Subject: Spraying drone for next season's dealer range

Hello,

We supply field equipment to a large farm-machinery manufacturer, whose dealers sell and repair it. At each yearly contract review they go through our field failures and repair times. For the next contract they want an agricultural spraying drone, a multi-rotor that carries 40 litres (40 kg) of liquid. Plan for 20,000 a year.

Ready to fly with its battery but an empty tank, it should weigh no more than 50 kg. It takes off from field tracks, so in flight trim it must stay within 3.5 m wide and 3.2 m long. Between fields it rides on a trailer 1.8 m wide. One person prepares it for the road without tools, on ground that slopes up to 5 degrees.

It must use our existing pack: 52.2 V, 30 Ah, 12 kg, 272 by 140 mm at its base and 330 mm high with its handle, with its plug underneath and a retaining lug on one narrow end. One charge must empty a full tank at 10 litres a minute or more. Growers want droplet size set in flight, separately from flow, and the pilot must see how much liquid is left.

Expect 2 g with a full tank, both in flight and on landing. If one rotor fails, the loaded aircraft must still come down under control. The remote stop must cut the rotors even if a processor hangs, and the rotors must not start while anything that moves for transport is unsecured.

The aircraft works in fertiliser and pesticide mist, dust and rain, and is hosed down every evening. A dealer must be able to change a rotor motor with hand tools.

Please send us your concept with the reasoning behind it.

Regards,
Product manager, field equipment

The designer's answer:

**What 40 litres asks of the airframe**

I size for 95 kg at take-off: 40 kg of liquid and an aircraft that I estimate at 55 kg. Hover lift is 95 × 9.81 = 932 N, and 2 g doubles it. A hard landing on one skid puts 1,864 / 2 = 932 N on each of its legs.

**1. Eight rotors on four arms**

Four single rotors are the simplest layout, but the loss of one brings the aircraft down. Six in a ring fit the 3.5 by 3.2 m limit only at about 1.13 m diameter. When one fails, its opposite must idle, and four carry 233 N each. Four coaxial pairs allow 1,372 mm rotors. A surviving partner also carries 233 N, but the six-rotor machine would need 1.372 / 1.13 = 1.21 times the ideal power for it, and two more arms to fold and lock. I choose the pairs, with 244 mm between upper and lower rotor and their arms' ends 1,430 mm apart fore and aft.

**2. Direct-drive motors**

- Need: a pair's ideal hover power is 233^1.5 / √(2 × 1.225 × 1.478) = 1.87 kW. With losses I take 1.25 kW per rotor. At 1,450 rpm that is 1,250 / 152 = 8.2 N m.
- Supply: the motor gives 10 N m lasting and 17 N m for seconds, without a gearbox. Two 6004 bearings carry the bell.
- One rotor out: at twice its thrust the partner needs up to 2 × 8.2 = 16.4 N m. That is inside the peak but above the lasting rating, so the pilot must land at once.

**3. Blades that fold themselves out**

Each glass-filled nylon blade swings on one 10 mm shoulder screw between friction washers, and its own spin straightens it. At 2,500 rpm it pulls 0.29 kg × 0.317 m × 262² = 6.3 kN. A bronze bush spreads this over a root of 183 mm² net, which gives 34 MPa. The peak beside the bush and fatigue in hot, wet nylon have yet to be worked out. The blade is 7 mm thick over its inner half against flutter. That costs mass, which the weight check below no longer allows.

**4. Arms that fold without unplugging**

Removable arms would put heavy plugs into pesticide mist at every trip. Folding arms keep the wires whole: harness and hose bend round a 20 mm radius guide and draw their slack from a coil in the tube.

- Tube: carbon, 50 by 46 mm. At 2 g, with the lift shared equally, the front one sees 466 N × 0.637 m = 297 N m where it leaves its socket. Over 3,480 mm³ that is 85 MPa.
- Hinge: 466 × 0.745 = 347 N m, carried by cheeks 66.6 mm apart, puts 5.2 kN on each. A 10 mm bolt in 6 mm cheeks bears at 87 MPa.
- Lock: an over-centre lever pulls the arm's stop screw against the fork, and a springy catch holds the lever. A sensor sees the lever shut.
- Stowage: a clip on each side rail holds that side's two folded arms.

**5. A frame built round the tank**

The liquid should hang low and central, so the frame is a ring: two die-cast cross frames joined by two extruded rails. A one-piece casting would be 0.7 m long and need a far larger machine. Rotor lift outside the cross frames bends each rail by up to 466 N × 0.68 m = 317 N m, or some 110 MPa at its cross holes, against 276 MPa yield.

Each skid is one 28 by 1.5 mm aluminium tube bent into two legs and an arch. The rear foot stands 66 mm behind the leg's top and 52 mm outside it, 84 mm in all, so 932 N gives 78 N m and 100 MPa.

**6. A tank that weighs itself**

The belly holds roughly 22 litres between the rails, and a wider head about 19 above them. The head rests on two plates over three 50 kg load cells, which tell the pilot what is left. Blow moulding would stretch the wall thin in the deep belly. Rotational moulding keeps it near 3 mm, but is slow and needs several moulds at this volume.

**7. Droplets from a spinning rim**

Pressure nozzles tie droplet size to flow. Two spinning discs don't: pumps set the flow and disc speed sets the droplets. A 68 mm disc at 14,000 rpm has a rim speed of 50 m/s. The discs hang on cranked lances below the rear rotors, fed through the hollow axles of the lower motors.

**8. Current, compass and a stop outside the controllers' software**

Hover draws 8 × 1.25 kW / 0.85 / 52.2 V = 225 A. Both main leads run side by side under the right rail so that their fields largely cancel at the compass. Each rotor has an 80 A fuse and its own controller. One RUN line shuts every controller's gate drivers through AND gates, whatever its processor does. It rises only with all four arm locks shut.

**9. Keeping the nose still**

Radar, cameras and lamps sit on a stamped carrier ahead of the front frame. Two-bladed rotors shake it at 2 × 1,450 / 60 = 48 Hz. Two struts and a spacer should lift its first mode to about 72 Hz, an estimate still to be tested. At 2 g the rotors reach 2,050 rpm and 68 Hz, so near it that stiffer struts or dampers have to be worked out.

**How the pieces are made at 20,000 a year**

- Die casting in A380: cross frames, forks, arm roots, lock levers and links, motor bases and bells, controller cases. All have draft; only seats and holes are machined.
- Extrusion in 6061-T6: side rails and motor mounts, sawn and drilled; the mounts are also milled.
- Tube in 6061: skids, bent in T4 and then aged to T6, as the bends' 25% stretch would crack T6; braces, sawn in T6.
- Stamping in 5052-H32: nose carrier, struts and tank cradles.
- Injection moulding: blades, lances, pump tray, battery bin, pod and nose covers.
- Bought: battery, motor sets, bearings, carbon tubes, pumps, atomizers, flow meter, radars, cameras, load cells and antennas.

**Order of assembly**

1. Join cross frames and rails; add skids, braces and forks.
2. Fit the power board, then the nose carrier with its boards, struts and radar, and the front load cell with its cradle.
3. Fit battery bin, rear load cells, rear cradle and stow clips.
4. Build each arm on the bench, hang it on its hinge bolt, then add controllers and motors.
5. Close the covers.
6. Build pumps, filter and spray board under the tank, lower it in and run two knurled nuts onto its studs.
7. Fit blades, antennas, lances and battery.

**Service**

A motor comes off whole: open the pod cover and terminal hatch, free three lugs, and undo four M5 screws from behind the mount's plate. A lower rear motor also needs its lance off, and a lower front one its antenna. The outlet filter unscrews by hand. On a full tank that would wet the hand with pesticide, so a tap in the filter's cap drains the tank first, through a hose that comes in the box. The wet filter still calls for gloves.

**Check against the brief**

- 40 litres: met on paper, about 41 brimful by the tank's inside sizes; with so thin a margin, the moulded tank's volume is to be tested.
- 50 kg empty: missed, about 55 kg. The solid blades are part of it. Moulded in stiffer, carbon-filled nylon they must get thinner, with flutter tested anew. As all sixteen weigh only 16 × 0.29 = 4.6 kg, most of the 5 kg must come out of castings, motor mounts and wiring; whether it can has to be worked out.
- 3.5 by 3.2 m: met, about 3.15 by 2.82 m.
- 1.8 m trailer: met in width, at about 1.6 m with the blades set as for folding; missed for holding them there on the road, as nothing locks the rotors. A strap on each arm must hold them and come off for flight, as a fixed clip would stand in the rotors' way; RUN must stay low until the strap lies in a sensed pocket. How the strap runs round blades that point up to 50 degrees off the tube, and where the pocket sits, have to be worked out.
- One person, no tools: met for the arms by hand levers and catches; open for the blades until their straps exist.
- 5 degree slope: missed, unless one side is folded at a time with the battery in. With both front arms folded first, it can tip back at 4 degrees. The skids must reach further back, and forward in case both rear arms go first; how far, for any order and no battery, has to be worked out, along with the higher bending stress in the legs.
- The customer's pack: met in size, 272 by 140 mm in a ribbed bin of 274 by 142, on a keyed socket. The plug's pattern, the lug's height and the pack's lasting and peak currents are assumed; the customer must confirm them.
- 10 litres a minute: met on rating, 2 × 6; what hoses and valves leave of it has to be worked out. A full tank takes 3.3 minutes, and with the sprayer's 14 A the pack lasts 30 / 239 h = 7.5 minutes.
- Droplet control and liquid reading: provided; range and accuracy to be tested.
- 2 g: on paper the hinge's 87 MPa stays under A380's yield of about 160, and the rail's 110 and the skid's 100 under 276; the tube's 85 needs its maker's limit. In flight it takes 16.4 of each motor's 17 N m and 225 × 2^1.5 = 636 A, just over the pack's assumed 630 A for seconds; at 50 kg empty it would be 587 A. The whole load path is to be tested.
- One rotor out: to be tested. The torque lasts only seconds, and the partner turns at about 2,050 rpm, while hot, wet blades may flutter from 2,200. The flight software must also idle the rotor of the diagonally opposite pair that turns against the failed one, as yaw would otherwise be lost: six then need 8.2 × 8 / 6 = 10.9 N m at 1,670 rpm, still 9% over the lasting rating. How long the motors stand that, against the time to land, has to be worked out.
- Remote stop: met in the circuit for a hung controller; with the flight or radio processor hung, to be tested. So that the stop needs neither, it has a receiver with a fixed decoder of its own on the radio board, which pulls RUN low; its reach is to be tested too.
- Start interlock: met for the arms' levers; missed for their catches, which no sensor sees, and for the folded blades, which have no sensor and rely on their own spin to straighten. Each catch needs a sensor that holds RUN low; its place beside the springy bail and, as the bail is nylon, its target have to be worked out. The blades open in a slow first spin, which the flight board stops if they still shake the frame; the speed for that is to be tested.
- Mist and washing: to be tested. The boards are coated or encapsulated, but cooling air passes through the motor windings. These must be potted, the 6004 bearings sealed, and the motor mounts, bare aluminium on carbon, anodised.
- Motor change with hand tools: met; time to be tested.
- 20,000 a year: the processes suit it, with several tank moulds.

The model below lacks the thinner blades and other lighter parts, the blade straps with their pockets, the further-reaching skids, the catch sensors and the protection of motors and mounts that this list calls for, and the nose's stiffer struts or dampers. All must be made before its release.

design.py (build123d, millimetres) builds the pieces and their assembly, and ends with product, the parts list, where each made piece names the folder of its shop programs. Its other words: bodies: what moves as one, the first standing still; joins: how the copies of a body hold; joints: a tree, each at 0 in the pose drawn; stops: copies that meet at the end of a range; loops: pins that close a linkage; followers: pushed along until they touch; cables: drawn only; order: each copy with the way it comes from, and how far; show: about six seconds of the product at work; limbs: a latch, tab or flap that bends as part of its piece; carries: the load of its use; yearly: how many are made in a year; spec: the ratings, loads, sizes and flows of such a product; drives: what moves each axis; tools: tool points with their payload; balances: it walks, flies, swims or balances; tolerances: datums, sizes and fits that matter, by piece. Part 1 of 5:

FILE: design.py
"""Spraying drone with a 40 litre tank: four folding arms, each with two coaxial rotors. The nose points to -y."""
import math
from collections import namedtuple
from functools import cache

from build123d import *


DRAFT, SHUT_OFF = 1, 3.5  # on a piece's faces, and where the halves of its mould shut on each other
CORNER_R, RIB_R = 1.2, 0.7  # inside corners of mouldings: between walls, and at the roots of ribs and bosses
LEAN = math.tan(math.radians(DRAFT))
SIDES = (1, -1)
X, Y, Z = Vector(1, 0, 0), Vector(0, 1, 0), Vector(0, 0, 1)

# Arms of the left side. sweep and rise aim the tube, roll tips the hinge about it, and cant the rotors.
Arm = namedtuple("Arm", "pod length sweep rise roll cant fold fork_angle folds_back")
FRONT = Arm(pod=(882, -715, 592), length=745, sweep=-27, rise=8, roll=-6, cant=11, fold=114, fork_angle=25, folds_back=True)
REAR = Arm(pod=(788, 715, 568), length=703, sweep=36, rise=0.5, roll=-13.5, cant=-7, fold=121, fork_angle=35.2, folds_back=False)
TUBE_D, TUBE_WALL, TUBE_START, TUBE_PAST = 50, 2, 32, 36

# Fold joint, measured along and across the arm from the hinge's station
HINGE = (0, 16)
HINGE_D, BUSH_D, BUSH_L, BUSH_FLANGE, BUSH_SEAT, HINGE_WASHER_T = 10, 12, 12, 2, 28.2, 1.6
GUIDE_R, GUIDE_H, COIL_X, COIL_R, COIL_PITCH, COIL_TURNS = 20, 38, 130, 12.5, 105, 4  # folding draws 65 mm of harness round the guide; its coil in the tube holds 95
KNUCKLE, KNUCKLE_END, POCKET_END, HEEL, SOCKET_END, SOCKET_D, ROOT_BOLT_X = 58, 28, 24, 12, 108, 50.15, 72
FORK_REACH, FORK_PLATE, FORK_HALF, FORK_GAP, FORK_SEAT, FORK_MILLED = 52, 6.5, 36.5, 60.6, 36.3, 42
FORK_BAND = 37.8  # the cheeks are thicker in line with the bolt
FORK_ROWS = (-22, 22)
FORK_SCREWS = [(v, w) for v in (-16, 16) for w in FORK_ROWS]
FORK_PIN, FORK_PIN_L, FORK_PIN_BORE = 6, 14, 3  # a coiled pin to ISO 8748 between the screws of each row keeps the fork from twisting on its seat
HARNESS_HOLE = 25
STOP_AT, STOP_HEAD = (-16.5, -27), 3.5  # the stop screw is run out to touch and a sixth of a turn more, which loads the lock's link with about 1200 N
RIB_Y, RIB_W, SENSOR_X, SENSOR_L, SENSOR_H, SENSOR_PITCH = -32, 14, 85, 6, 10.8, 1  # M8 x 1, IEC 60947-5-2
ANCHOR, LEVER_PIVOT, ELBOW = (4, -39), (48, -40.5), (128, -35.5)  # the elbow lies 7.7 past the dead centre
LEVER_LENGTH, LEVER_HALF, LINK_HALF, LOCK_EYE, LOCK_PIN, ANCHOR_PIN, LEVER_STOP = 125, 14, 18, 7, 5, 6, 50
LEVER_BACK, LINK_BACK, LOCK_WEB, WEB_DRAFT, TONGUE, TONGUE_END = 6.8, 13, 2.5, 3, (14, 19, 2), 138
CATCH_X, CATCH_T, CATCH_COLLAR, CATCH_RELIEF, CATCH_WALL, CATCH_ROOT, CATCH_SWING = 183, 3, 18, 9, 2.5, -1, 6
CATCH_RAMP = (12.5, 15, 4.5)  # half width, reach, rise
RAMP_UNDERSIDE = [(-0.6, 0), (-9, CATCH_RAMP[2]), (-CATCH_RAMP[1], CATCH_RAMP[2])]
STOW_Y, STOW_TILT, STOW_W, STOW_WALL, STOW_FINGER, STOW_KNEE, BUFFER, OVERFOLD = -30, 10, 30, 2.5, 4.5, 48, 22, 3  # a clip on each rail holds the folded arms
STOW_JAWS = {FRONT: (-1, BUFFER, 54, 11), REAR: (1, 0, 41, 10)}  # below or above the rail, room for a buffer, the barb's angle, the finger's swing
STOW_HEADINGS = {FRONT: (230, 200), REAR: (172, 156)}  # where the upper and lower blades point, from their arm, while the arms fold
STOW_SKEW = 0.6  # the rear tube lies a little askew in its jaw

# Motor, measured from its mounting face
MOTOR_D, BASE_D, BASE_T, STATOR_D, STATOR_H, STATOR_BORE, STATOR_Z = 110, 108, 4, 100, 33, 62, 13
AXLE_D, AXLE_BORE, AXLE_TOP, AXLE_FLANGE, AXLE_FLANGE_T = 20, 15, 78, 24, 2
BEARING_D, BEARING_W, BEARING_Z = 42, 12, (13, 45)
HUB_TOP = BEARING_Z[1] + BEARING_W
SPACER_D, SPACER_BORE, SPACER_L = 25, 21, BEARING_Z[1] - BEARING_Z[0] - BEARING_W
BELL_Z, BELL_T, BELL_SPIGOT, BOSS_TOP, FAN_TOP, FAN_D, AXLE_NUT_T = 50, 4, 106, 64, 61, 122, 5
MOTOR_SCREWS, BASE_BOSS = [(x, y) for x in (-22, 22) for y in (-30, 30)], 8.5  # from under the mount's plate, so that a motor comes off whole
VENT_CIRCLE = 42
BOSS_RIB_W, BOSS_RIB_Z = (31, 18), (47, 58.6)  # at the hub and at the blade boss; from over the stator to under the fan
BOSS_RIB_WALL, BOSS_RIB_CORE = 5.5, 5.5  # cored from below, as a channel
RING_SEAT_L = 3.5  # the magnet ring's bond ends 0.5 short of the magnets
STATOR_SEAT, AXLE_SEAT, BEARING_SEAT, RING_SEAT = STATOR_BORE - 0.04, AXLE_D + 0.02, BEARING_D - 0.01, BELL_SPIGOT - 0.04  # bearings 6004

# Propeller. Rows: distance from the pivot, chord, pitch angle, thickness.
ROTOR_D, PIVOT_R, PIVOT_D, ROOT_R, ROOT_T, ROOT_L, WASHER_T, CLAMP_T, SKIRT_R, CONING = 1372, 44, 10, 20, 7, 34, 1, 6, 23, 4
EYE_D, EYE_BOSS, EYE_T = 16, 21, 10  # a bronze bush in a boss spreads the blade's pull, 6.3 kN at 2500 rpm
SPRING_ROOM, SPRING_T = 2, 0.8  # two disc springs, 2.7 free, press each blade between its washers with 650 N
CLAMP_REAM, PIVOT_POSITION = PIVOT_D + 0.03, 0.05  # the clamp ties both shoulder screws together and takes two fifths of the blades' pull
BLADE_L = ROTOR_D // 2 - PIVOT_R
BLADE_ROWS = [(ROOT_L, 2 * ROOT_R, 0, ROOT_T), (65, 49, 7, 7), (105, 82, 17, 7), (155, 102, 19, 7), (230, 98, 15, 7), (320, 86, 12, 7),
              (420, 72, 10, 6.8), (520, 57, 8, 5.6), (595, 44, 7, 4.2), (BLADE_L, 24, 6, 2.4)]
BLADE_Z = BOSS_TOP + WASHER_T + EYE_T / 2
CLAMP_Z = BOSS_TOP + 2 * WASHER_T + EYE_T
BLADE_SWING = round(180 - math.degrees(math.asin((SKIRT_R + ROOT_R) / PIVOT_R)), 1)
ROTOR_ANGLES = [73, 1, 54, 147, 58, 58, 106, 177]  # where each upper and lower rotor stands, from its arm

# Pod
MOUNT_H, MOUNT_L, MOUNT_W, MOUNT_PLATE, MOUNT_BORE, LUG_Y, LUG_Z = 52, 64, 70, 8, 50.1, 40, 10
LUG_SCREWS, MOUNT_SLIT, KEY_X, KEY_SEAT = (-11, 11), 4, 20, 33  # the key screw enters a hole in the tube, which sets the rotors' cant
MOUNT_WINDOWS = [[(sx * 5, sz * 38), (sx * 29, sz * 38), (sx * 17, sz * 19)] for sx in SIDES for sz in SIDES]
WINDOW_R, WINDOW_FLOOR = 3.5, 20
POD_ROWS = [(-51.5, 0, 55), (-22, 6, 77), (22, 6, 77), (51.5, 0, 55)]  # height, shift outward, radius
POD_SCREWS = [(66, 13), (-48, 33)]
COVER_WALL = 2
ESC_X, ESC_L, ESC_W, ESC_SEAT, ESC_FLOOR, ESC_BACK, ESC_TOP, ESC_EAR, ESC_WALL, LENS_L = -132, 120, 66, 29.4, 45.5, 47.5, 56, 5.5, 2.2, 14
SEAL_T, SEAL_GAP, PAD_T, PAD_GAP = 2, 1.4, 1.5, 1.2  # sponge seals and the thermal pad, free and squeezed
ESC_EARS = [(x, y) for y in (37, -37) for x in (-52, 52)]
ESC_BOARD, ESC_BOARD_X, ESC_BOARD_SCREWS, BOARD_T = (96, 58), -8, [(-43, 0), (15, -23.5), (15, 23.5)], 1.6
ESC_LEAD_HOLE, ESC_LEAD_X, PHASE_NOTCH, PHASE_PITCH, PHASE_Z, PHASE_D = 19, 47, (20, 9), 5.5, 51.5, 4.5
ARM_CORES = [(4.5, 1.5, -3.2), (4.5, 1.5, 3.2), (3, -4, 0)]  # plus, minus and signals in the saddle's gland: diameter, x, y
WELL_X, HATCH_SCREWS = 24, [(41, -35), (41, 35)]  # the terminals lie in a well under a hatch
ESC_POSTS = [(ESC_BOARD_X + x, -y) for x, y in ESC_BOARD_SCREWS]

# Lance, measured down from the lower motor's mounting face. Rows: depth, shift inward, half length, half width.
COLLAR_Z, COLLAR_D, COLLAR_L, SPIGOT_D, SPIGOT_L = HUB_TOP + AXLE_NUT_T, 29, 44, 24, 24
LANCE_ROWS = [(106, 0, 16, 16), (136, 0, 16, 16), (195, 10, 17, 15), (240, 44, 19, 16), (254, 52, 25, 25), (312, 52, 25, 25)]
LANCE_SCREWS = [(-22, 121), (22, 121), (21, 284), (83, 284)]
ATOMIZER_X, ATOMIZER_D, ATOMIZER_TOP, ATOMIZER_L, DISC_D = LANCE_ROWS[-1][1], 42, 266, 56, 68

# Frame: y of each cross frame's back and z of its middle
FRONT_Y, FRONT_Z, REAR_Y, REAR_Z = -333, 482, 257, 558
FRAME_DEPTH, FRAME_TOP, FRAME_BOTTOM, FRAME_FLOOR, LUG_T = 58, 38, -46, 3.5, 7
RAIL_X, RAIL_W, RAIL_H, RAIL_WALL, RAIL_SPINE, RAIL_SCREW, RAIL_DROP = 156, 22, 46, 1.6, 10, 18, 3
RAIL_BOSS, RAIL_RIB_X, RAIL_RIB_H, RAIL_GUSSET_Y = 20, 144, 17, -33  # bosses and ribs lead the rail screws' pull into the walls
RAIL_SLOPE = math.degrees(math.atan2(REAR_Z - FRONT_Z, REAR_Y - FRONT_Y))
RAIL_L = math.hypot(REAR_Y - FRONT_Y, REAR_Z - FRONT_Z)
CELL_AT, BIN_SCREWS, TIES_AT = 355, (455, 555), (110, 260)  # along the rail
CELL_H, CELL_FOOT, CELL_SCREWS, FRONT_CELL_Y, CRADLE_T, CRADLE_SCREWS = 10, 6, (-30, -16), -285, 4, [(-5.5, 0), (5.5, 0)]
TANK_LIFT = CELL_H + CRADLE_T
HOSE_X, GNSS_X = 108, 132
MAIN_LEAD_HOLES, MAIN_LEAD_D = [(-8, -27), (-32, -27)], 11  # plus and minus run side by side, so that their fields cancel at the compass
CELL_LEAD_HOLE, SPRAY_LEAD_HOLE = (48, 28), (-116, -62)
POWER_BOARD, POWER_BOARD_Y, POST_H = (276, 62), -8, 12
POWER_BOARD_SCREWS = [*[(x, y) for x in (-102, 102) for y in (-23, 23)], (-48, -23), (10, -23), (19, 23)]
CARRIER_SCREWS = [(x, 27) for x in (-100, -70, 70, 100)]
STRUT_X, STRUT_Y, STRUT_W, STRUT_FOOT, STRUT_KNEE = 82, -460, 18, 9, 12  # two struts and a spacer keep the nose from nodding with the rotors
STRUT_POSTS = [(side * STRUT_X, FRAME_BOTTOM - 1.5) for side in SIDES]
SPACER_POST, NOSE_SPACER_L = (0, STRUT_POSTS[0][1]), 90
REAR_COVER_SCREWS = [(-60, -4), (60, -4)]

# Skids
SKID_D, SKID_WALL, SKID_R, SKID_X, SKID_SPLAY, ARCH_H, ARCH_RAMP, LEG_RAKE, LEG_NECK = 28, 1.5, 56, 221, 6, 118, 40, 20, 90
LEG_CLAMP_L, LEG_CLAMP_T, CLAMP_GAP = 48, 5, 0.4
LEG_SCREWS = [(x, y) for x in (-21, 21) for y in (-9, -39)]
BRACE_D, BRACE_WALL, BRACE_Z, BRACE_SET_BACK = 20, 1, 203, 17
BRACE_SCREWS = [(-19.5, 0), (23, 18), (26, -13)]

# Nose
SHELF_Z, SHELF_T, SHELF_R, NOSE_Y, LAMP_Y, CLINCH_D = 523, 3, 3, -488, -430, 5.4
CARRIER_TABS = [(-55, 55, NOSE_Y, -1, 427), (128, 166, LAMP_Y, -1, 424), (-166, -128, LAMP_Y, -1, 424),
                (58, 112, FRONT_Y + SHELF_T, 1, 499), (-112, -58, FRONT_Y + SHELF_T, 1, 499)]  # from x, to x, outer face, way it looks, lower end
LAMP_X, LAMP_Z, LAMP_W, LAMP_H, LAMP_SCREW, LAMP_LENSES = 147, 474, 34, 70, 26, [(0, -16), (0, 16)]
STEREO_Z, STEREO_BASE, STEREO_H, STEREO_ARCH, STEREO_SCREW = 486, 110, 26, 4, 28
GIMBAL_Z, GIMBAL_SCREW, CAMERA = 452, 15, (0, -510, 368)
FRONT_COVER_SCREWS = [(s * x, y, z) for s in SIDES for x, y, z in ((42, NOSE_Y, 452), (LAMP_X, LAMP_Y, 431))]
TOP_COVER_SCREWS = [(s * x, y) for s in SIDES for x, y in ((140, -408), (140, -360))]
RADAR_Y, RADAR_D, RADAR_H, PEDESTAL_H, RADAR_SCREW_R = -428, 80, 120, 47, 26
PEDESTAL_SCREWS = [(s * x, y) for s in SIDES for x, y in ((44, -37), (50, 70))]
LOUVRE, LOUVRE_X, PEDESTAL_STEP, PEDESTAL_POCKETS = Plane((0, 2, 20), X, (0, -0.65, 1)), 72, 24, (-140, -40)
NOSE_BOARD, NOSE_BOARD_SCREWS, STANDOFF_H = (62, 62), [(x, y) for x in (-26, 26) for y in (-26, 26)], 10
FLIGHT_BOARD_AT, RADIO_BOARD_AT = (0, RADAR_Y), (-40, -425)
VIDEO_AT, VIDEO_BOX, VIDEO_SCREW = (66, -412), (48, 40, 16), 17
VIDEO_SCREWS = [(VIDEO_AT[0] + side * VIDEO_SCREW, VIDEO_AT[1]) for side in SIDES]
COVER_BACK, NOSE_SEAM, HOOD_BACK = FRONT_Y - 4, Plane((0, -500, 508), X, (0, -0.13, 1)), Plane((0, -312, SHELF_Z), X, (0, -1, -0.04))
HOOD_LIP = -503.4
HOOD = [((0, -504, 508), (0, -1, 0.6)), ((0, -480, 544), (0, -0.19, 1)), ((171, 0, SHELF_Z), (1, 0, 0.3)), ((88, -504, 508), (0.55, -1, 0.6)),
        ((0, -250, 0), (0, 1, 0)), ((0, 0, 480), (0, 0, -1))]

# Tank. Facets: a point and the outward normal, mirrored to both sides.
TANK_WALL, TANK_R, TANK_BLEND, TANK_FLOOR, TANK_CHIN, TANK_TOP, TANK_Y, TANK_FRONT, TANK_BACK = 3, 22, 4, 246, 530, 704, -100, -308, 80
FILLER_X, FILLER_D, FILLER_TOP, FILLER_PITCH, CAP_D, CAP_H = 127, 108, 748, 6, 126, 32
FILLER_THREAD_Z, FILLER_CREST, CREST_W, CAP_BORE, CAP_ROOT = 729, 113.2, 1.2, 109.6, 114.8  # 1.6 of play for the moulded neck's 1%
FILLER_BORE, REBATE_D, REBATE_H = 92, 98, 1.5  # the strainer's rim lies under the sealing face
VENT_THREAD, TEE_THREAD_L, TEE_CHAMFER = 12, 10, 0.8  # M12 x 1; the pumps and the filter's cap take M32 x 1.5
OUTLET_HOLE, PORT_D, PORT_L, PORT_FLANGE, TEE_SPIGOT, O_RING, TEE_FLANGE, TEE_EAR = 20, 38, 16, 46, 26, 3, 38, 30
STUD_D, STUD_PAD, STUD_L, STUD_HOLE, TANK_STUDS = 16, 3.5, 8.6, 19, [(174, 24), (-174, 24)]  # under the tank's shoulder, through the rear cradle
TRAY_STUDS = [(side * x, y) for side in SIDES for x, y in ((42, -85), (62, -126))]
BELLY_X, BELLY_FRONT, BELLY_BACK, BELLY_R = 136, -268, 48, 28
TANK_UPPER = [((0, TANK_FRONT, 0), (0, -1, 0)), ((0, TANK_FRONT, 606), (0, -1, 0.9)), ((0, TANK_BACK, 0), (0, 1, 0)),
              ((204, 0, 0), (1, 0, 0)), ((204, 0, 622), (1, 0, 0.7)), ((204, -240, 0), (1, -0.65, 0)),
              ((0, 0, TANK_CHIN), (0, 0, -1)), ((0, TANK_Y, TANK_TOP), (0, -0.13, 1)), ((0, TANK_Y, TANK_TOP), (0, LEAN, 1))]
TANK_LOWER = [((0, BELLY_FRONT, 0), (0, -1, 0)), ((0, BELLY_FRONT, 340), (0, -1, -0.6)), ((0, BELLY_BACK, 0), (0, 1, 0)), ((0, 0, 620), (0, 0, 1)),
              ((0, 0, TANK_FLOOR), (0, 0, -1)), ((0, TANK_Y + 30, TANK_FLOOR), (0, 0.4, -1)), ((BELLY_X, 0, 0), (1, 0, 0)), ((BELLY_X, 0, 365), (1, 0, -0.32))]
PUMP_Z, PUMP_D, PUMP_L, TEE_HALF, TEE_RUN_D, TEE_BORE, PUMP_OUTLET_X = 208, 52, 104, 34, 32, 25, 58
TRAY_W, TRAY_FRONT, TRAY_BACK, TRAY_T, TRAY_LIP_X, TRAY_LIP_H = 198, -222, 22, 2.5, 97, 6
METER_Y, METER_SCREW, BARB_D, BARB_BORE = -2, 30, 7.5, 5.5  # for hose 7 x 10
SPRAY_BOX_Y, SPRAY_BOX, SPRAY_BOARD, SPRAY_BOARD_SCREWS = -176, (150, 70, 44), (110, 54), [(x, y) for x in (-50, 50) for y in (-22, 22)]
SPRAY_WALL, LID_T, LID_SCREWS, SPRAY_LEAD_D = 2.5, 3, [(x, y) for x in (-42, 42) for y in (-38.5, 38.5)], 3.5

# Battery bay
BATTERY, BATTERY_Y, BIN_FLOOR, BIN_WALL, SOCKET_SCREW = (272, 140, 296), 173, 364, 2.5, 50
GUIDE_RIBS, GUIDE_PLAY, PACK_DRAFT = (116, 45), 0.3, 0.6  # the ribs take the pack's side loads; its socket has 1.2 a side
CONTACTS, CONTACT, CONTACT_TOP = [(-25, 0), (25, 0)], (30, 4), 45  # the key stops a reversed pack before they touch
LATCH_W, LATCH_T, LATCH_TOP, LATCH_Z, LATCH_LUG, LATCH_SWING = 40, 4.2, 676, 630, (8.5, 18, 16), 5

# Supply, and where the plugs stand on their boards; most are there on both sides
PACK_VOLTS, PACK_AMPS, MOTOR_AMPS, MOTOR_PEAK_AMPS, WINDING_AMPS, SPRAY_AMPS, POWER_BOARD_T = 52.2, 310, 36, 77, 50, 14, 3.2
SUPPLY_PADS, PHASE_PADS, SIGNAL_PLUG, BRIDGE_X, TERMINAL_H = [(41, 23), (41, -23)], [(41, y) for y in (-11.5, 0, 11.5)], (-41.5, 10), 18.5, 6
PIN_HOLE, PIN_PITCH, LEAD_NOTCH = 1.5, 2.54, ((-43, 3), (-32, -11))
MAIN_TERMINALS = [(x, -1) for x, y in MAIN_LEAD_HOLES]
ARM_PLUGS, SPRAYER_PLUG, PLUG_Y, PLUG_PITCH, PLUG_HOLE = {"front upper": 74, "front lower": 89, "rear upper": 115, "rear lower": 130}, -59, -19, 11, 5
POWER_PLUGS = {name: (x, 22) for name, x in (("rear arm", 122), ("front arm", 85), ("lamp", 71), ("cell", 60), ("front cell", 46), ("front radar", 32),
                                             ("flight", -3), ("battery", -26), ("rear radar", -37), ("sprayer", -48))}
FLIGHT_PLUGS = {"power": (11, 10), "radio": (-14, 10)}
RADIO_PLUGS = {"flight": (12, 23), "stereo": (0, 23), "gimbal": (-14, 23), "link": (23, 12), "satellite": (18, -18)}
SPRAY_PLUGS = {"supply": (0, 19), "meter": (34, 21), "pump": (20, 2), "atomizer": (38, 2)}

UP = (Align.CENTER, Align.CENTER, Align.MIN)
DOWN = (Align.CENTER, Align.CENTER, Align.MAX)
CUT, COMMON = Mode.SUBTRACT, Mode.INTERSECT
PITCH = {3: 0.5, 4: 0.7, 5: 0.8, 6: 1, 8: 1.25, 12: 1, 32: 1.5}
Hole = namedtuple("Hole", "at along d depth kind fine", defaults=["drilled", None])  # drilled, reamed, faced or tapped; fine: another pitch


def sin(angle):
    return math.sin(math.radians(angle))


def cos(angle):
    return math.cos(math.radians(angle))


def tan(angle):
    return math.tan(math.radians(angle))


def at(place, *point):
    return (place * Pos(*point)).position


def way(place, *direction):
    return at(place, *direction) - place.position


def aimed(point, direction):
    return Plane(point, z_dir=direction).location


# ---------------------------------------------------------------- Skeleton

def arm_line(arm, side):
    x, y, z = arm.pod
    return Pos(side * x, y, z) * Rot(0, 0, 90 - side * (90 - arm.sweep)) * Rot(0, -arm.rise, 0)


def pod_place(arm, side):
    """x out along the tube, z up the rotors' axis."""
    return arm_line(arm, side) * Rot(side * arm.cant, 0, 0)


def root_place(arm, side):
    """x out along the tube, z along the hinge, y the way that the arm folds."""
    upside_down = arm.folds_back != (side > 0)
    return arm_line(arm, side) * Pos(-arm.length, 0, 0) * Rot(side * arm.roll + 180 * upside_down, 0, 0)


def fork_on_root(arm):
    return Pos(*HINGE) * Rot(0, 0, arm.fork_angle) * Pos(-FORK_REACH, 0, 0)


def frame_place(arm):
    """A cross frame lies on its back: x across, y up, z away from the tank."""
    return Plane((0, FRONT_Y, FRONT_Z), X, -Y).location if arm is FRONT else Plane((0, REAR_Y, REAR_Z), -X, Y).location


def skid_place(side):
    """The plane of a skid: x to the rear, y up the legs from the feet."""
    return Plane((side * SKID_X, 0, SKID_D / 2), Y, (cos(SKID_SPLAY), 0, side * sin(SKID_SPLAY))).location


def up_leg(z):
    return (z - SKID_D / 2) / cos(SKID_SPLAY)


def leg_top(arm):
    return up_leg(frame_place(arm).position.Z + FRAME_BOTTOM - 1)


def leg_seat(arm, side):
    """The top of a leg, in its cross frame."""
    top = at(skid_place(1), 0, leg_top(arm), 0)
    return Pos(side * top.X, top.Z - frame_place(arm).position.Z) * Rot(0, 0, side * SKID_SPLAY)


def lock_place(start, end):
    """A lock piece: x from pin to pin, y along the pins, z away from the arm."""
    along = (Vector(end) - Vector(start)).normalized()
    return Plane(Vector(start), along, along.cross(Z)).location


DECK = Pos(0, FRONT_Y, FRONT_Z - RAIL_DROP) * Rot(RAIL_SLOPE, 0, 0)  # y runs up the rails
SHELF_TOP = SHELF_Z + SHELF_T
SPACER_SEAT = FRONT_Y - NOSE_Y - SHELF_T - NOSE_SPACER_L
FRONT_CELL = Pos(0, FRONT_CELL_Y, SHELF_TOP) * Rot(-DRAFT, 0, 0) * Rot(0, 0, 90)
CRANK, LINK_L = math.dist(LEVER_PIVOT, ELBOW), math.dist(ANCHOR, ELBOW)


# ---------------------------------------------------------------- Sketches and features that many pieces use

def level(z, x=0, y=0):
    return Plane((x, y, z), X, Z)


def outline(points, plane=Plane.XY, r=0, where=lambda corner: True):
    with BuildSketch(plane) as sketch:
        Polygon(*points, align=None)
        if r:
            fillet(sketch.vertices().filter_by(where), r)
    return sketch.sketch


def oblong(w, h, r, plane=Plane.XY):
    with BuildSketch(plane) as sketch:
        RectangleRounded(w, h, r) if r else Rectangle(w, h)
    return sketch.sketch


def hexagon(across_flats, z=0):
    with BuildSketch(level(z)) as sketch:
        RegularPolygon(across_flats / 2, 6, major_radius=False)
    return sketch.sketch


def both_sides(points):
    """Closes the right half of an outline with its mirror image."""
    return [*points, *[(-x, y) for x, y in reversed(points)]]


def turn(points, mode=Mode.ADD):
    """Revolves (radius, height) points about z."""
    revolve(outline(points, Plane.XZ), Axis.Z, mode=mode)


def block(xs, ys, zs, mode=Mode.ADD):
    with Locations(tuple(sum(span) / 2 for span in (xs, ys, zs))):
        Box(*(abs(b - a) for a, b in (xs, ys, zs)), mode=mode)


def rod(start, along, d, length, mode=Mode.ADD):
    with Locations(aimed(start, along)):
        Cylinder(d / 2, length, align=UP, mode=mode)


def posts(spots, d, z0, z1, mode=Mode.ADD, draft=DRAFT):
    """Bosses or cored holes, d across at z0, that narrow toward z1."""
    height = abs(z1 - z0)
    with Locations(*[aimed((x, y, z0), Z * (z1 - z0)) for x, y in spots]):
        Cone(d / 2, d / 2 - height * tan(draft), height, align=UP, mode=mode)


def pads(spots, w, h, r, height, mode=Mode.ADD, draft=DRAFT):
    """Ribs, pads or pockets, w by h at their spots, that narrow over their height."""
    less = abs(height) * tan(draft)
    with BuildPart(mode=Mode.PRIVATE) as one:
        if draft > 0:
            extrude(oblong(w, h, r, Plane((0, 0, 0), X, Z * height)), abs(height), taper=draft)
        else:
            extrude(oblong(w - 2 * less, h - 2 * less, r - less, Plane(Z * height, X, Z * -height)), abs(height), taper=-draft)
    with Locations(*spots):
        add(one.part, mode=mode)


def pad(w, h, r, z0, z1, x=0, y=0, mode=Mode.ADD, draft=DRAFT):
    pads([(x, y, z0)], w, h, r, z1 - z0, mode, draft)


def edges_at(builder, height, axis=Axis.Z):
    """The edges that lie flat at a height along an axis."""
    return builder.edges().filter_by(lambda edge: all(abs((edge @ t).dot(axis.direction) - height) < 0.01 for t in (0, 0.4, 1)))


def circle_of(radius, count, start=0):
    return [(radius * cos(start + 360 * k / count), radius * sin(start + 360 * k / count)) for k in range(count)]


def spokes(radius, count, z):
    return [Rot(0, 0, 360 * k / count) * Pos(radius, 0, z) for k in range(count)]


def tap_drill(hole):
    """Diameter and depth of the drilled hole under a thread."""
    pitch = hole.fine or PITCH[hole.d]
    return hole.d - pitch, hole.depth + 2 * pitch


def drill(holes):
    cutters = []
    for hole in holes:
        profile = [(0, 0), (hole.d / 2, 0), (hole.d / 2, hole.depth), (0, hole.depth)]
        if hole.kind == "tapped":
            d, depth = tap_drill(hole)
            profile[3:] = [(d / 2, hole.depth), (d / 2, depth), (0, depth + 0.3 * d)]
        cutters.append(aimed(hole.at, hole.along) * Solid.revolve(outline(profile, Plane.XZ).face(), 360, Axis.Z))
    add(cutters, mode=CUT)


# ---------------------------------------------------------------- Frame and skids

def fork_in_frame(arm, side):
    return frame_place(arm).inverse() * root_place(arm, side) * fork_on_root(arm)


def frame_end(arm, y, z):
    """Half the width of a cross frame, whose ends are the forks' seats."""
    seat = fork_in_frame(arm, 1)
    p, n = seat.position, way(seat, X)
    return abs(p.X - (n.Y * (y - p.Y) + n.Z * (z - p.Z)) / n.X)


def frame_section(arm, z, wall=0, end_wall=0, end_at=None):
    heights = (FRAME_BOTTOM + wall, FRAME_TOP - wall)
    return both_sides([(frame_end(arm, y, z if end_at is None else end_at) - end_wall, y) for y in heights])


def rail_screw_places(arm):
    """The rail screws' heads in a cross frame; they lie along the rails."""
    run, along = (0, -1) if arm is FRONT else (RAIL_L, 1)
    return [frame_place(arm).inverse() * DECK * aimed((side * RAIL_X, run + z * tan(RAIL_SLOPE) + along * RAIL_BOSS, z), Y * along) for side in SIDES for z in (-RAIL_SCREW, RAIL_SCREW)]


def gnss_places():
    return [aimed((side * GNSS_X, FRAME_TOP - 28 * LEAN, 28), (0, cos(DRAFT), sin(DRAFT))) for side in SIDES]


def frame_holes(arm):
    holes = []
    for side in SIDES:
        fork = fork_in_frame(arm, side)
        holes += [Hole(at(fork, 0, v, w), way(fork, -X), 6, 12, "tapped") for v, w in FORK_SCREWS]
        holes += [Hole(at(fork, 0, 0, w), way(fork, -X), FORK_PIN, 8.5) for w in FORK_ROWS]
        holes += [Hole(fork.position, way(fork, -X), HARNESS_HOLE, 11), Hole((side * RAIL_X, -RAIL_DROP, 0), Z, 20, 6)]
        holes += [Hole(at(leg_seat(arm, side), x, y, 0), Z, 4, LUG_T + 2, "tapped") for x, y in LEG_SCREWS]
    holes += [Hole(head.position, way(head, -Z), 6.6, RAIL_BOSS + 3) for head in rail_screw_places(arm)]
    if arm is FRONT:
        holes += [Hole((x, POWER_BOARD_Y + y, POST_H), -Z, 3, 8, "tapped") for x, y in POWER_BOARD_SCREWS]
        holes += [Hole((x, y, 0), Z, 4, 11, "tapped") for x, y in CARRIER_SCREWS] + [Hole((x, y, FRAME_DEPTH), -Z, 4, 11, "tapped") for x, y in STRUT_POSTS]
        holes.append(Hole((*SPACER_POST, SPACER_SEAT), -Z, 4, 11, "tapped"))
        cell = frame_place(arm).inverse() * FRONT_CELL
        holes += [Hole(at(cell, 0, y, 0), way(cell, -Z), 5, 8, "tapped") for y in CELL_SCREWS]
        holes += [Hole((side * CELL_LEAD_HOLE[0], CELL_LEAD_HOLE[1], 0), Z, 8, 6) for side in SIDES] + [Hole((*SPRAY_LEAD_HOLE, 0), Z, 14, 5)]
        return holes + [Hole((x, y, 0), Z, 20, 6) for x, y in MAIN_LEAD_HOLES]
    holes += [Hole((x, y, POST_H), -Z, 4, POST_H + 2, "tapped") for x, y in REAR_COVER_SCREWS]
    holes += [Hole(stud.position, way(stud, -Z), 12, 11, "tapped") for stud in gnss_places()]
    return holes + [Hole((side * HOSE_X, FRAME_BOTTOM, 30), Y, 20, 7) for side in SIDES]


@cache
def frame_casting(arm):
    depth, slope = FRAME_DEPTH, FRAME_DEPTH * LEAN
    with BuildPart() as frame:
        loft([outline(frame_section(arm, 0)), outline(frame_section(arm, depth, slope), level(depth))], ruled=True)
        for side in SIDES:
            with Locations(leg_seat(arm, side)):
                add(leg_saddle(LUG_T, 3.5))
            loft([oblong(4, 52, 0, level(0, side * 136, FRAME_BOTTOM - 24)), oblong(2.2, 4, 0, level(50, side * 136, FRAME_BOTTOM))], ruled=True)
            pad(26, 53, 0, 0, FRAME_FLOOR, side * 148, FRAME_BOTTOM - 24.5)
        if arm is FRONT:
            pad(272, 53, 0, 0, 2.5, 0, FRAME_BOTTOM - 24.5)  # the apron closes the chin from behind
        loft([outline(frame_section(arm, 0, 2.2 + 2 * slope, 5.6 + slope, depth), level(FRAME_FLOOR), 3),
              outline(frame_section(arm, depth, 2.2 + slope, 5.8), level(depth), 3 + slope)], ruled=True, mode=CUT)
        for side in SIDES:
            rod(leg_seat(arm, side).position, way(leg_seat(arm, side), -Y), SKID_D, LEG_CLAMP_L + 1, CUT)
        add(rail_ribs(arm))
        for head in rail_screw_places(arm):  # the slanted holes are cored from both ends
            for along, mouth, bottom in ((0.78, 0, 0.45), (0.22, 1.05, 0.55)):
                x, y, _ = at(head, 0, 0, -along * RAIL_BOSS)
                posts([(x, y)], 5, mouth * RAIL_BOSS, bottom * RAIL_BOSS, CUT, draft=2)
        if arm is FRONT:
            posts([(x, POWER_BOARD_Y + y) for x, y in POWER_BOARD_SCREWS], 7.5, 2, POST_H, draft=2)
            posts(STRUT_POSTS, 10.4, 0, FRAME_DEPTH)
            posts([SPACER_POST], 10.4, 0, SPACER_SEAT)
            for x, y in STRUT_POSTS:
                loft([oblong(4, 44, 0, level(0, x, y - 22)), oblong(2.2, 4, 0, level(52, x, y - 2))], ruled=True)
            posts(CARRIER_SCREWS, 8.6, 2, 8, draft=2)
            add(cell_bracket())
        else:
            posts(REAR_COVER_SCREWS, 9, 2, POST_H, draft=2)
            pads([(side * GNSS_X, FRAME_TOP - 5, 2) for side in SIDES], 26, 8, 1.5, 36)  # thread for the antennas' studs
    return frame.part


def rail_ribs(arm):
    """A boss for each rail screw, tied to a rib beside the rail and, by gussets that rise to the walls, to the flange and the corner."""
    with BuildPart() as ribs:
        pads([(side * RAIL_RIB_X, (FRAME_TOP + FRAME_BOTTOM) / 2, 2) for side in SIDES], 4.5, FRAME_TOP - FRAME_BOTTOM - 3, 0, RAIL_RIB_H - 2, draft=2)
        for head in rail_screw_places(arm):
            (x, y, z), foot = head.position, at(head, 0, 0, -RAIL_BOSS).Y
            side, middle = math.copysign(1, x), Vector(x, (y + foot) / 2)
            with BuildPart():
                pad(13.5, 16, 6, 2, z + 3, x, middle.Y, draft=2)
                split(bisect_by=Plane(head), keep=Keep.BOTTOM)
            pad(RAIL_X - RAIL_RIB_X, 5, 0, 2, RAIL_RIB_H, side * (RAIL_X + RAIL_RIB_X) / 2, middle.Y, draft=2)
            corner = Vector(side * (frame_end(arm, RAIL_GUSSET_Y, FRAME_DEPTH) - 3.2), RAIL_GUSSET_Y)
            for wall in [Vector(x, FRAME_TOP - 2)] if y > 0 else [Vector(x, FRAME_BOTTOM + 2), corner]:
                reach = (wall - middle).length
                with BuildPart(mode=Mode.PRIVATE) as gusset:
                    pad(reach, 4.4, 0, 2, RAIL_RIB_H + reach, reach / 2)
                    split(bisect_by=Plane((4, 0, RAIL_RIB_H), z_dir=(0.9, 0, -1)))
                add(Plane(middle, wall - middle, Z) * gusset.part)
    return ribs.part


def cell_bracket():
    """A shelf between two gussets on the front frame's back, for the load cell's foot"""
    seat = at(frame_place(FRONT).inverse() * FRONT_CELL, 0, sum(CELL_SCREWS) / 2, 0)
    reach = seat.Z - 10
    root, tip = seat.Y - seat.Z * LEAN, seat.Y - 10 * LEAN
    with BuildPart() as bracket:
        pad(100, 12, 0, 0, FRAME_FLOOR, 0, root - 6)
        pad(32, 7, 0, 0, reach, seat.X, root - 3.5)
        for x in (seat.X - 13, seat.X + 13):
            loft([oblong(4.6, 78, 0, level(0, x, root - 41)), oblong(2.6, 7, 0, level(reach, x, tip - 5))], ruled=True)
    return bracket.part


@cache
def leg_saddle(plate, above):
    """Half of the socket for a leg, which runs down -y; the leg's bed isn't cut yet."""
    with BuildPart() as saddle:
        block((-40, 40), (-80, 20), (0, plate))
        rod((0, 20, 0), -Y, SKID_D + 6, 100)
        extrude(outline(both_sides([(26, -LEG_CLAMP_L), (27, above)]), r=5), 20, taper=2, mode=COMMON)
    return saddle.part


def cross_frame(arm):
    with BuildPart() as frame:
        add(frame_casting(arm))
        drill(frame_holes(arm))
    return frame.part


def make_front_frame():
    return cross_frame(FRONT)


def make_rear_frame():
    return cross_frame(REAR)


def make_leg_clamp():
    with BuildPart() as clamp:
        add(leg_saddle(LEG_CLAMP_T, 0))
        block((-40, 40), (-80, 20), (0, CLAMP_GAP), CUT)  # the gap that the screws draw on
        rod(Y, -Y, SKID_D, 80, CUT)
        posts(LEG_SCREWS, 4.9, 0, LEG_CLAMP_T, CUT, draft=2)
    return clamp.part


def rail_hollow():
    """Two spines take the screws, and the rear harness runs between them."""
    x, z, spine = RAIL_W / 2 - RAIL_WALL, RAIL_H / 2 - RAIL_WALL, RAIL_H / 2 - RAIL_SPINE
    return both_sides([(4.5, -spine), (4.5, -z), (x, -z), (x, z), (4.5, z), (4.5, spine)])


def rail_holes():
    """The stow clip's holes go right through, so that a rail fits either side."""
    ends = [Hole((0, run + z * tan(RAIL_SLOPE) - along, z), Y * along, 6, 19, "tapped") for run, along in ((0, 1), (RAIL_L, -1)) for z in (-RAIL_SCREW, RAIL_SCREW)]
    clip = (DECK * Pos(RAIL_X, 0)).inverse() * stow_place(1)
    across = [Hole(at(clip, 0, side * STOW_SCREW), -X, 5, RAIL_W + 2, "tapped") for side in SIDES]
    return ends + across + [Hole((0, y, RAIL_H / 2), -Z, 5, RAIL_SPINE + 2, "tapped") for y in (*[CELL_AT + s for s in CELL_SCREWS], *BIN_SCREWS)]


def make_side_rail():
    with BuildPart() as rail:
        extrude(oblong(RAIL_W, RAIL_H, 0, Plane.XZ.offset(10)), -RAIL_L - 20)
        extrude(outline(rail_hollow(), Plane.XZ.offset(10)), -RAIL_L - 20, mode=CUT)
        for run, keep in ((0, Keep.TOP), (RAIL_L, Keep.BOTTOM)):
            split(bisect_by=Plane((0, run, 0), z_dir=(0, cos(RAIL_SLOPE), -sin(RAIL_SLOPE))), keep=keep)
        drill(rail_holes())
    return rail.part


def skid_moves():
    """Straights and the bends that follow them, from the top of the front leg."""
    ramp = (ARCH_H - 2 * SKID_R * (1 - cos(ARCH_RAMP))) / sin(ARCH_RAMP)
    rake = (leg_top(REAR) - LEG_NECK - SKID_R * (1 + 2 * sin(LEG_RAKE))) / cos(LEG_RAKE)
    rear_foot = REAR_Y + SKID_R * (1 - 2 * cos(LEG_RAKE)) + rake * sin(LEG_RAKE)
    arch = rear_foot - FRONT_Y - SKID_R - 2 * (2 * SKID_R * sin(ARCH_RAMP) + ramp * cos(ARCH_RAMP))
    return [(leg_top(FRONT) - SKID_R, 90 + ARCH_RAMP), (ramp, -ARCH_RAMP), (arch, -ARCH_RAMP), (ramp, 90 + ARCH_RAMP + LEG_RAKE), (rake, -LEG_RAKE), (LEG_NECK, 0)]


def make_skid():
    start = Vector(FRONT_Y, leg_top(FRONT))
    with BuildPart() as skid:
        with BuildLine() as path:
            point, heading = start, -Y
            for straight, bend in skid_moves():
                point = Line(point, point + heading * straight) @ 1
                if bend:
                    arc = JernArc(point, heading, SKID_R, bend)
                    point, heading = arc @ 1, arc % 1
        with BuildSketch(Plane(start, z_dir=-Y)):
            Circle(SKID_D / 2)
            Circle(SKID_D / 2 - SKID_WALL, mode=CUT)
        sweep(path=path.wire())
    return skid.part


def brace_joint(arm, side):
    """Where a brace meets a leg: x toward the other leg, y up the leg."""
    height, rake, y = up_leg(BRACE_Z), 0, FRONT_Y
    if arm is REAR:
        rake = LEG_RAKE
        y = REAR_Y + (leg_top(REAR) - LEG_NECK - SKID_R * tan(rake / 2) - height) * tan(rake)
    leg = way(skid_place(side), -sin(rake), cos(rake), 0)
    normal = (X * -side).cross(leg).normalized()
    return Plane(at(skid_place(side), y, height, 0), leg.cross(normal), normal).location


BRACE_L = round(2 * (brace_joint(FRONT, 1).position.X - BRACE_SET_BACK))


def make_brace():
    with BuildPart() as brace:
        rod(X * -BRACE_L / 2, X, BRACE_D, BRACE_L)
        rod(X * -BRACE_L / 2, X, BRACE_D - 2 * BRACE_WALL, BRACE_L, CUT)
    return brace.part


def brace_beds():
    """What the leg and the brace take out of their clamp."""
    along = Vector(cos(SKID_SPLAY), sin(SKID_SPLAY))
    with BuildPart() as beds:
        rod((0, -30, 0), Y, SKID_D, 60)
        rod(along * (BRACE_SET_BACK - 0.8), along, BRACE_D + 0.1, 30)
    return beds.part


def brace_clamp_half(boss, hole):
    with BuildPart() as half:
        block((-40, 60), (-40, 40), (0, 3.2))
        rod((0, -40, 0), Y, SKID_D + 5, 80)
        rod((0, 0, 0), (cos(SKID_SPLAY), sin(SKID_SPLAY)), BRACE_D + 5, 60)
        posts(BRACE_SCREWS, 7.6, 0, boss)
        extrude(outline([(-24.5, -5), (-18, -20), (31, -20), (38, -11), (37, 19), (30, 24), (-18, 24), (-24.5, 5)], level(CLAMP_GAP / 2), 3), 18, taper=2, mode=COMMON)
        add(brace_beds(), mode=CUT)
        posts(BRACE_SCREWS, hole, 0, boss, CUT, draft=0.5)
    return half.part


def make_brace_clamp():
    return brace_clamp_half(12, 2.9)


def make_brace_cap():
    with BuildPart() as cap:
        add(brace_clamp_half(5, 3.9))
        mirror(about=Plane.XY, mode=Mode.REPLACE)
    return cap.part


def rear_cover_body(inset):
    """A shallow lid over the rear harness"""
    with BuildPart() as body:
        loft([outline(frame_section(REAR, FRAME_DEPTH, edge + inset, edge + inset + 4), level(FRAME_DEPTH + z), 7 - inset) for edge, z in ((1, 0), (6 - inset / 3, 16 - inset))], ruled=True)
    return body.part


def make_rear_cover():
    with BuildPart() as cover:
        add(rear_cover_body(0))
        add(rear_cover_body(COVER_WALL), mode=CUT)
        posts(REAR_COVER_SCREWS, 18, FRAME_DEPTH + 15, POST_H, draft=2)
        posts(REAR_COVER_SCREWS, 14, FRAME_DEPTH + 16, POST_H + COVER_WALL, CUT, draft=2)
        fillet(edges_at(cover, FRAME_DEPTH + 16 - COVER_WALL), CORNER_R)
        fillet(edges_at(cover, POST_H + COVER_WALL), RIB_R)
        posts(REAR_COVER_SCREWS, 4.6, POST_H + COVER_WALL, POST_H, CUT)
    return cover.part


# ---------------------------------------------------------------- Fold joint

def knuckle_half(x):
    """Half the width of the arm root, which is widest where its die parts."""
    return KNUCKLE / 2 - abs(x - KNUCKLE_END) * LEAN


def in_fork(arm, *point):
    return at(fork_on_root(arm).inverse(), *point)


def rib_y(x):
    """The rib along the root's lock side, which takes the stop screw and the sensor."""
    return RIB_Y + abs(x - KNUCKLE_END) * LEAN


@cache
def fork_casting(arm):
    anchor, stop = in_fork(arm, *ANCHOR), in_fork(arm, *STOP_AT)
    tip, gap = FORK_REACH + 18, KNUCKLE / 2 - 0.1
    opened = fork_on_root(arm).inverse()
    folded = opened * Pos(*HINGE) * Rot(0, 0, arm.fold + OVERFOLD) * Pos(*HINGE).inverse()
    with BuildPart() as fork:
        cheek = [(0, FORK_HALF), (tip, FORK_HALF - tip * LEAN), (tip, gap + (tip - FORK_PLATE) * LEAN), (FORK_PLATE, gap)]
        extrude(outline([*cheek, *[(u, -w) for u, w in reversed(cheek)]], Plane.XZ, 1.5, lambda corner: corner.X == FORK_PLATE), 70, both=True)
        loft([oblong(34 - 2 * u * LEAN, 4, 0, Plane((u, 1, FORK_BAND - 2 - u * LEAN), Y, X)) for u in (0, tip)], ruled=True)
        mirror(about=Plane.XY)
        with BuildPart():  # this wall ties the cheeks; the folded arm meets its stow clip first
            extrude(outline([(2, 21.7), (50, 22.7), (50, 26.3), (2, 27.3)]), gap + 3, both=True)
            split(bisect_by=Plane(at(folded, KNUCKLE_END, KNUCKLE / 2), z_dir=way(folded, -LEAN, 1, 0)))
        with BuildPart():  # the stop screw's head bears on this buttress
            buttress = ((FORK_PLATE - 1, 3.6, stop.Y - 10, -15), (stop.X + 4, 3.2, stop.Y - 3, stop.Y + 5))
            loft([outline([(low, -w), (high, -w), (high, w), (low, w)], Plane.YZ.offset(u)) for u, w, low, high in buttress], ruled=True)
            split(bisect_by=Plane(stop, z_dir=way(opened, -X)))
        plan = [(0, anchor.Y - 9), (anchor.X + 6, anchor.Y - 8), (tip, -6), (FORK_REACH + 9, 14), (FORK_REACH - 9, 28), (0, 29)]
        extrude(outline(plan, r=8, where=lambda corner: corner.X > 0), FORK_BAND + 1, both=True, mode=COMMON)
    return fork.part


def fork_holes(arm):
    anchor = in_fork(arm, *ANCHOR)
    return [*[Hole((0, v, w), X, 6.6, FORK_PLATE + 1) for v, w in FORK_SCREWS],
            *[Hole((0, 0, w), X, FORK_PIN, FORK_PLATE + 1) for w in FORK_ROWS],
            Hole((0, 0, 0), X, HARNESS_HOLE, FORK_PLATE + 1),
            Hole((FORK_REACH, 0, FORK_SEAT), -Z, HINGE_D, 2 * FORK_BAND, "reamed"),
            *[Hole((anchor.X, anchor.Y, side * FORK_HALF), Z * -side, ANCHOR_PIN - 0.02, 10, "reamed") for side in SIDES]]


def fork(arm):
    with BuildPart() as part:
        add(fork_casting(arm))
        for across in ((-40, -FORK_SEAT), (-FORK_GAP / 2, FORK_GAP / 2), (FORK_SEAT, 40)):
            block((FORK_MILLED, 80), (-70, 40), across, CUT)
        drill(fork_holes(arm))
    return part.part


def make_front_fork():
    return fork(FRONT)


def make_rear_fork():
    return fork(REAR)


@cache
def root_casting():
    across = Plane.YZ.offset
    pivot_x, pivot_y = LEVER_PIVOT
    with BuildPart() as root:
        extrude(oblong(KNUCKLE, KNUCKLE, 5, across(KNUCKLE_END)), -KNUCKLE_END - HEEL, taper=DRAFT)
        extrude(outline([(-HEEL, -40), (40, -40), (40, 30), (-HEEL, knuckle_half(-HEEL) + 0.1)], r=HEEL, where=lambda c: c.X < 0 < c.Y), 40, both=True, mode=COMMON)
        revolve(outline([(KNUCKLE_END, 0), (KNUCKLE_END, KNUCKLE / 2 - 0.2), (SOCKET_END, knuckle_half(SOCKET_END) - 0.2), (SOCKET_END, 0)]), Axis.X)
        for side in SIDES:
            with BuildPart():  # a lug for the lock lever
                extrude(outline([(KNUCKLE_END, -25), (KNUCKLE_END, pivot_y - 6.5), (pivot_x + 6, pivot_y - 6), (pivot_x + 9, -25)], r=5.5, where=lambda c: c.X == pivot_x + 6), 12, both=True)
                extrude(outline([(KNUCKLE_END, side * 3), (60, side * 3.6), (60, side * 9.4), (KNUCKLE_END, side * 10)], Plane.XZ), 50, mode=COMMON)
            loft([oblong(14, 3.8, 0, Plane((KNUCKLE_END, 0, side * 27), Y, X)), oblong(12, 1.9, 0, Plane((ROOT_BOLT_X + 8, 0, side * 27), Y, X))], ruled=True)
        for angle in (45, 135, 225, 315):  # gussets from the knuckle's corners
            corner = Rot(angle, 0, 0)
            loft([oblong(12, 4, 0, Plane(at(corner, KNUCKLE_END, 32), way(corner, Y), X)), oblong(1.5, 2.5, 0, Plane(at(corner, 62, 26.75), way(corner, Y), X))], ruled=True)
        half_pocket = [(-24.5, 22), (4, 22), (8, 20), (24.5, 20)]  # the walls thicken round the bushes
        pocket = outline([*half_pocket, *[(y, -z) for y, z in reversed(half_pocket)]][::-1], across(-HEEL), 1.5, lambda c: abs(c.X) > 20)
        extrude(pocket, HEEL + POCKET_END, taper=DRAFT, mode=CUT)
        for x, inner in ((-HEEL, -22.9), (KNUCKLE_END, -22.3), (SENSOR_X + 7, -26)):
            half = RIB_W / 2 + RIB_Y - rib_y(x)
            with BuildSketch(across(x)):
                Polygon((rib_y(x), -half), (inner, -half), (inner, half), (rib_y(x), half), align=None)
        loft(ruled=True)
        core = TUBE_D / 2 - 0.3
        revolve(outline([(POCKET_END, 0), (POCKET_END, 22.7), (TUBE_START + 0.5, 23), (TUBE_START + 0.5, core - 76 * LEAN), (SOCKET_END, core), (SOCKET_END, 0)]), Axis.X, mode=CUT)
    return root.part


ROOT_BOLT_SEAT = 27.5

ROOT_HOLES = [*[Hole((*HINGE, side * 30), Z * -side, 19, 30 - BUSH_SEAT, "faced") for side in SIDES],
              *[Hole((ROOT_BOLT_X, 0, side * 30), Z * -side, 11, 30 - ROOT_BOLT_SEAT, "faced") for side in SIDES],
              Hole((*HINGE, BUSH_SEAT), -Z, BUSH_D, 60, "reamed"), Hole((ROOT_BOLT_X, 0, ROOT_BOLT_SEAT), -Z, 5.2, 58),
              Hole((*LEVER_PIVOT, 10), -Z, LOCK_PIN - 0.02, 23, "reamed")]
SENSOR_SEAT = aimed((SENSOR_X, rib_y(SENSOR_X), 0), (LEAN, -1, 0))  # 0.8 under the shut lever, which it loses before the dead centre
ROOT_THREADS = [Hole((-HEEL, STOP_AT[1], 0), X, 5, 13, "tapped"), Hole(SENSOR_SEAT.position, way(SENSOR_SEAT, -Z), 8, 10, "tapped", SENSOR_PITCH)]


def make_arm_root():
    r = SOCKET_D / 2
    with BuildPart() as root:
        add(root_casting())
        revolve(outline([(TUBE_START, 0), (TUBE_START, r), (SOCKET_END - 0.8, r), (SOCKET_END, r + 0.8), (SOCKET_END, 0)]), Axis.X, mode=CUT)
        drill(ROOT_HOLES + ROOT_THREADS)
    return root.part


def lock_room(length, half, back):
    with BuildPart() as room:
        extrude(outline(both_sides([(half - 3.25, -LOCK_EYE - 1), (half - 3.65, back - LOCK_WEB)]), Plane.YZ.offset(-10)), length + 20)
    return room.part


def lock_profile(length, half, back):
    """A lever or link as its side shows it."""
    r = LOCK_EYE
    with BuildPart() as profile:
        with BuildSketch(Plane.XZ):
            with Locations((length / 2, 0)):
                SlotCenterToCenter(length, 2 * r)
            if back > r:
                Polygon((0, 0), (length, 0), (length, r), (length - 20, back + 1), (16, back + 1), (0, r), align=None)
        extrude(amount=half + 1, both=True)
    return profile.part


def lock_channel(length, half, back, web):
    """Two flanges with round ends, joined by a back over the stretch given."""
    with BuildPart() as channel:
        extrude(outline(both_sides([(half - 0.25, -LOCK_EYE - 1), (half, 0), (half - 0.3, back - 1.5), (half - 1.8, back)]), Plane.YZ.offset(-10)), length + 20)
        add(lock_profile(length, half, back), mode=COMMON)
        add(lock_room(length, half, back), mode=CUT)
        flare = 2 * LOCK_WEB * tan(WEB_DRAFT)
        for end, past in zip(web, (-10, length + 10)):
            pad(abs(past - end) + flare, 2 * (half - 3.65) + flare, 0, back, back - LOCK_WEB, (end + past) / 2, 0, CUT, WEB_DRAFT)
    return channel.part


LEVER_HOLES = [Hole((0, LEVER_HALF, 0), -Y, LOCK_PIN + 0.03, 2 * LEVER_HALF + 2, "reamed"), Hole((CRANK, LEVER_HALF, 0), -Y, LOCK_PIN - 0.02, 2 * LEVER_HALF + 2, "reamed")]
LINK_HOLES = [Hole((x, LINK_HALF, 0), -Y, d + 0.03, 2 * LINK_HALF + 2, "reamed") for x, d in ((0, ANCHOR_PIN), (LINK_L, LOCK_PIN))]


@cache
def lever_casting():
    foot = at(lock_place(LEVER_PIVOT, ELBOW), LEVER_STOP + 2.5, 0, 0)
    with BuildPart() as lever:
        add(lock_channel(LEVER_LENGTH, LEVER_HALF, LEVER_BACK, (29, LEVER_LENGTH + 3)))
        pad(*TONGUE, LEVER_BACK - LOCK_WEB, LEVER_BACK, TONGUE_END - TONGUE[0] / 2)  # the safety catch snaps over this tongue
        posts([(LEVER_STOP, 0)], 5.8, LOCK_EYE - 2, foot.Y + knuckle_half(foot.X) - 0.2, draft=1.5)  # rests on the root once the lock is past centre
    return lever.part


def make_lock_lever():
    with BuildPart() as lever:
        add(lever_casting())
        drill(LEVER_HOLES)
    return lever.part


@cache
def link_casting():
    return lock_channel(LINK_L, LINK_HALF, LINK_BACK, (14, LINK_L - 20))


def make_lock_link():
    with BuildPart() as link:
        add(link_casting())
        drill(LINK_HOLES)
    return link.part


CATCH = Plane((CATCH_X, 0, 0), -Z, X).location  # z runs out along the tube, and the lever lies toward -y
CATCH_LIP = at(lock_place(LEVER_PIVOT, ELBOW), TONGUE_END - CATCH_T, 0, LEVER_BACK).Y - 0.4


def make_lock_catch():
    """A collar with a springy bail. The closing lever pushes the bail aside by its ramp, and a thumb does so to open the lock."""
    bore, ring_r, (half, reach, rise) = TUBE_D / 2 + 0.05, TUBE_D / 2 + CATCH_WALL, CATCH_RAMP
    outer = [(20, 14), (ring_r + 8, 6), (ring_r + 8, -16), (23, CATCH_LIP - 6)]
    window = [(ring_r + 2, 0), (ring_r + 2, -15), (18, CATCH_LIP)]
    with BuildPart() as catch:
        extrude(outline(both_sides(outer)[::-1], r=3), CATCH_T)
        extrude(outline(both_sides(window)[::-1], r=0.9), CATCH_T, mode=CUT)
        block((2 - half, half - 2), (CATCH_LIP - reach, CATCH_LIP - 0.6), (0, CATCH_T), CUT)
        ramp = [(0, 0), *RAMP_UNDERSIDE, (-reach, rise + CATCH_T), (-8, rise + CATCH_T), (0, CATCH_T)]
        extrude(outline([(CATCH_LIP + y, z) for y, z in ramp], Plane.YZ), half, both=True)
        turn([(0, 0), (ring_r, 0), (ring_r - 0.2, CATCH_COLLAR), (0, CATCH_COLLAR)])
        turn([(0, 0), (bore + 0.17, 0), (bore, CATCH_COLLAR), (0, CATCH_COLLAR)], CUT)
        with BuildPart(mode=CUT):  # the collar stands back from the bail's swing
            pad(80, 40, 0, 0, CATCH_RELIEF, 0, -20, draft=SHUT_OFF)
            rod((0, 0, 0), Z, 2 * ring_r + 1, CATCH_COLLAR, COMMON)
    return catch.part


def make_harness_guide():
    """The bushes' ends hold it in the root. The harness and the hose bend round it when the arm folds"""
    with BuildPart() as guide:
        posts([(0, 0)], 2 * GUIDE_R, 0, GUIDE_H, draft=0.6)
        posts([(0, 0)], 2 * GUIDE_R - 3.6, GUIDE_H, 2, CUT, draft=0.6)
        pad(60, 40, 0, GUIDE_H, 0, 30 - HEEL - 1, 20 + 7.3, CUT, draft=0.6)
        posts([(0, 0)], BUSH_D + 3.2, 0, GUIDE_H, draft=0.5)
        for end in (0, GUIDE_H):
            posts([(0, 0)], BUSH_D + 0.25, end, GUIDE_H / 2, CUT, draft=0.6)
    return guide.part


def stow_place(side):
    """On the rail's outer face, across the folded arms: x outward, y up."""
    run = (STOW_Y - FRONT_Y) / cos(RAIL_SLOPE)
    return Pos(at(DECK, side * (RAIL_X + RAIL_W / 2), run, 0)) * Rot(90 - STOW_TILT, 0, 0) * Rot(0, 90 - 90 * side, 0)


def stowed_tube(arm):
    """Where a folded tube passes through its clip."""
    tube = stow_place(1).inverse() * root_place(arm, 1) * Pos(*HINGE) * Rot(0, 0, arm.fold) * Pos(*HINGE).inverse()
    return tube.position - way(tube, X) * (tube.position.Z / way(tube, X).Z)


STOW_FOOT, STOW_TOE, STOW_SCREW, STOW_SEAT = 4, 31, RAIL_SCREW / cos(RAIL_SLOPE + STOW_TILT), TUBE_D / 2 + 0.3


def stow_screw_places():
    return [aimed((STOW_FOOT, side * STOW_SCREW, 0), X) for side in SIDES]


def stow_finger(arm):
    """The middle line of a jaw's back and of its spring finger, with the barb and its lead-in."""
    (x, y, _), (up, buffer, angle, _), r = stowed_tube(arm), STOW_JAWS[arm], STOW_SEAT + STOW_FINGER / 2
    back = x - r - (buffer or STOW_SKEW)
    return [(back, y - up * r), (back, y + up * r), (x + r * tan(angle / 2), y + up * r), (x + r * sin(angle), y + up * r * cos(angle)), (x + r * sin(angle) + 12, y + up * r)]


BUFFER_SEAT = aimed((stow_finger(FRONT)[0][0] + STOW_FINGER / 2, stowed_tube(FRONT).Y, 0), X)
STOW_HOLES = [Hole(BUFFER_SEAT.position, -X, 6, STOW_FINGER + 2),
              *[hole for head in stow_screw_places() for hole in (Hole(at(head, 0, 0, 90), -X, 11, 80), Hole(head.position, -X, 5.5, STOW_FOOT + 2))]]
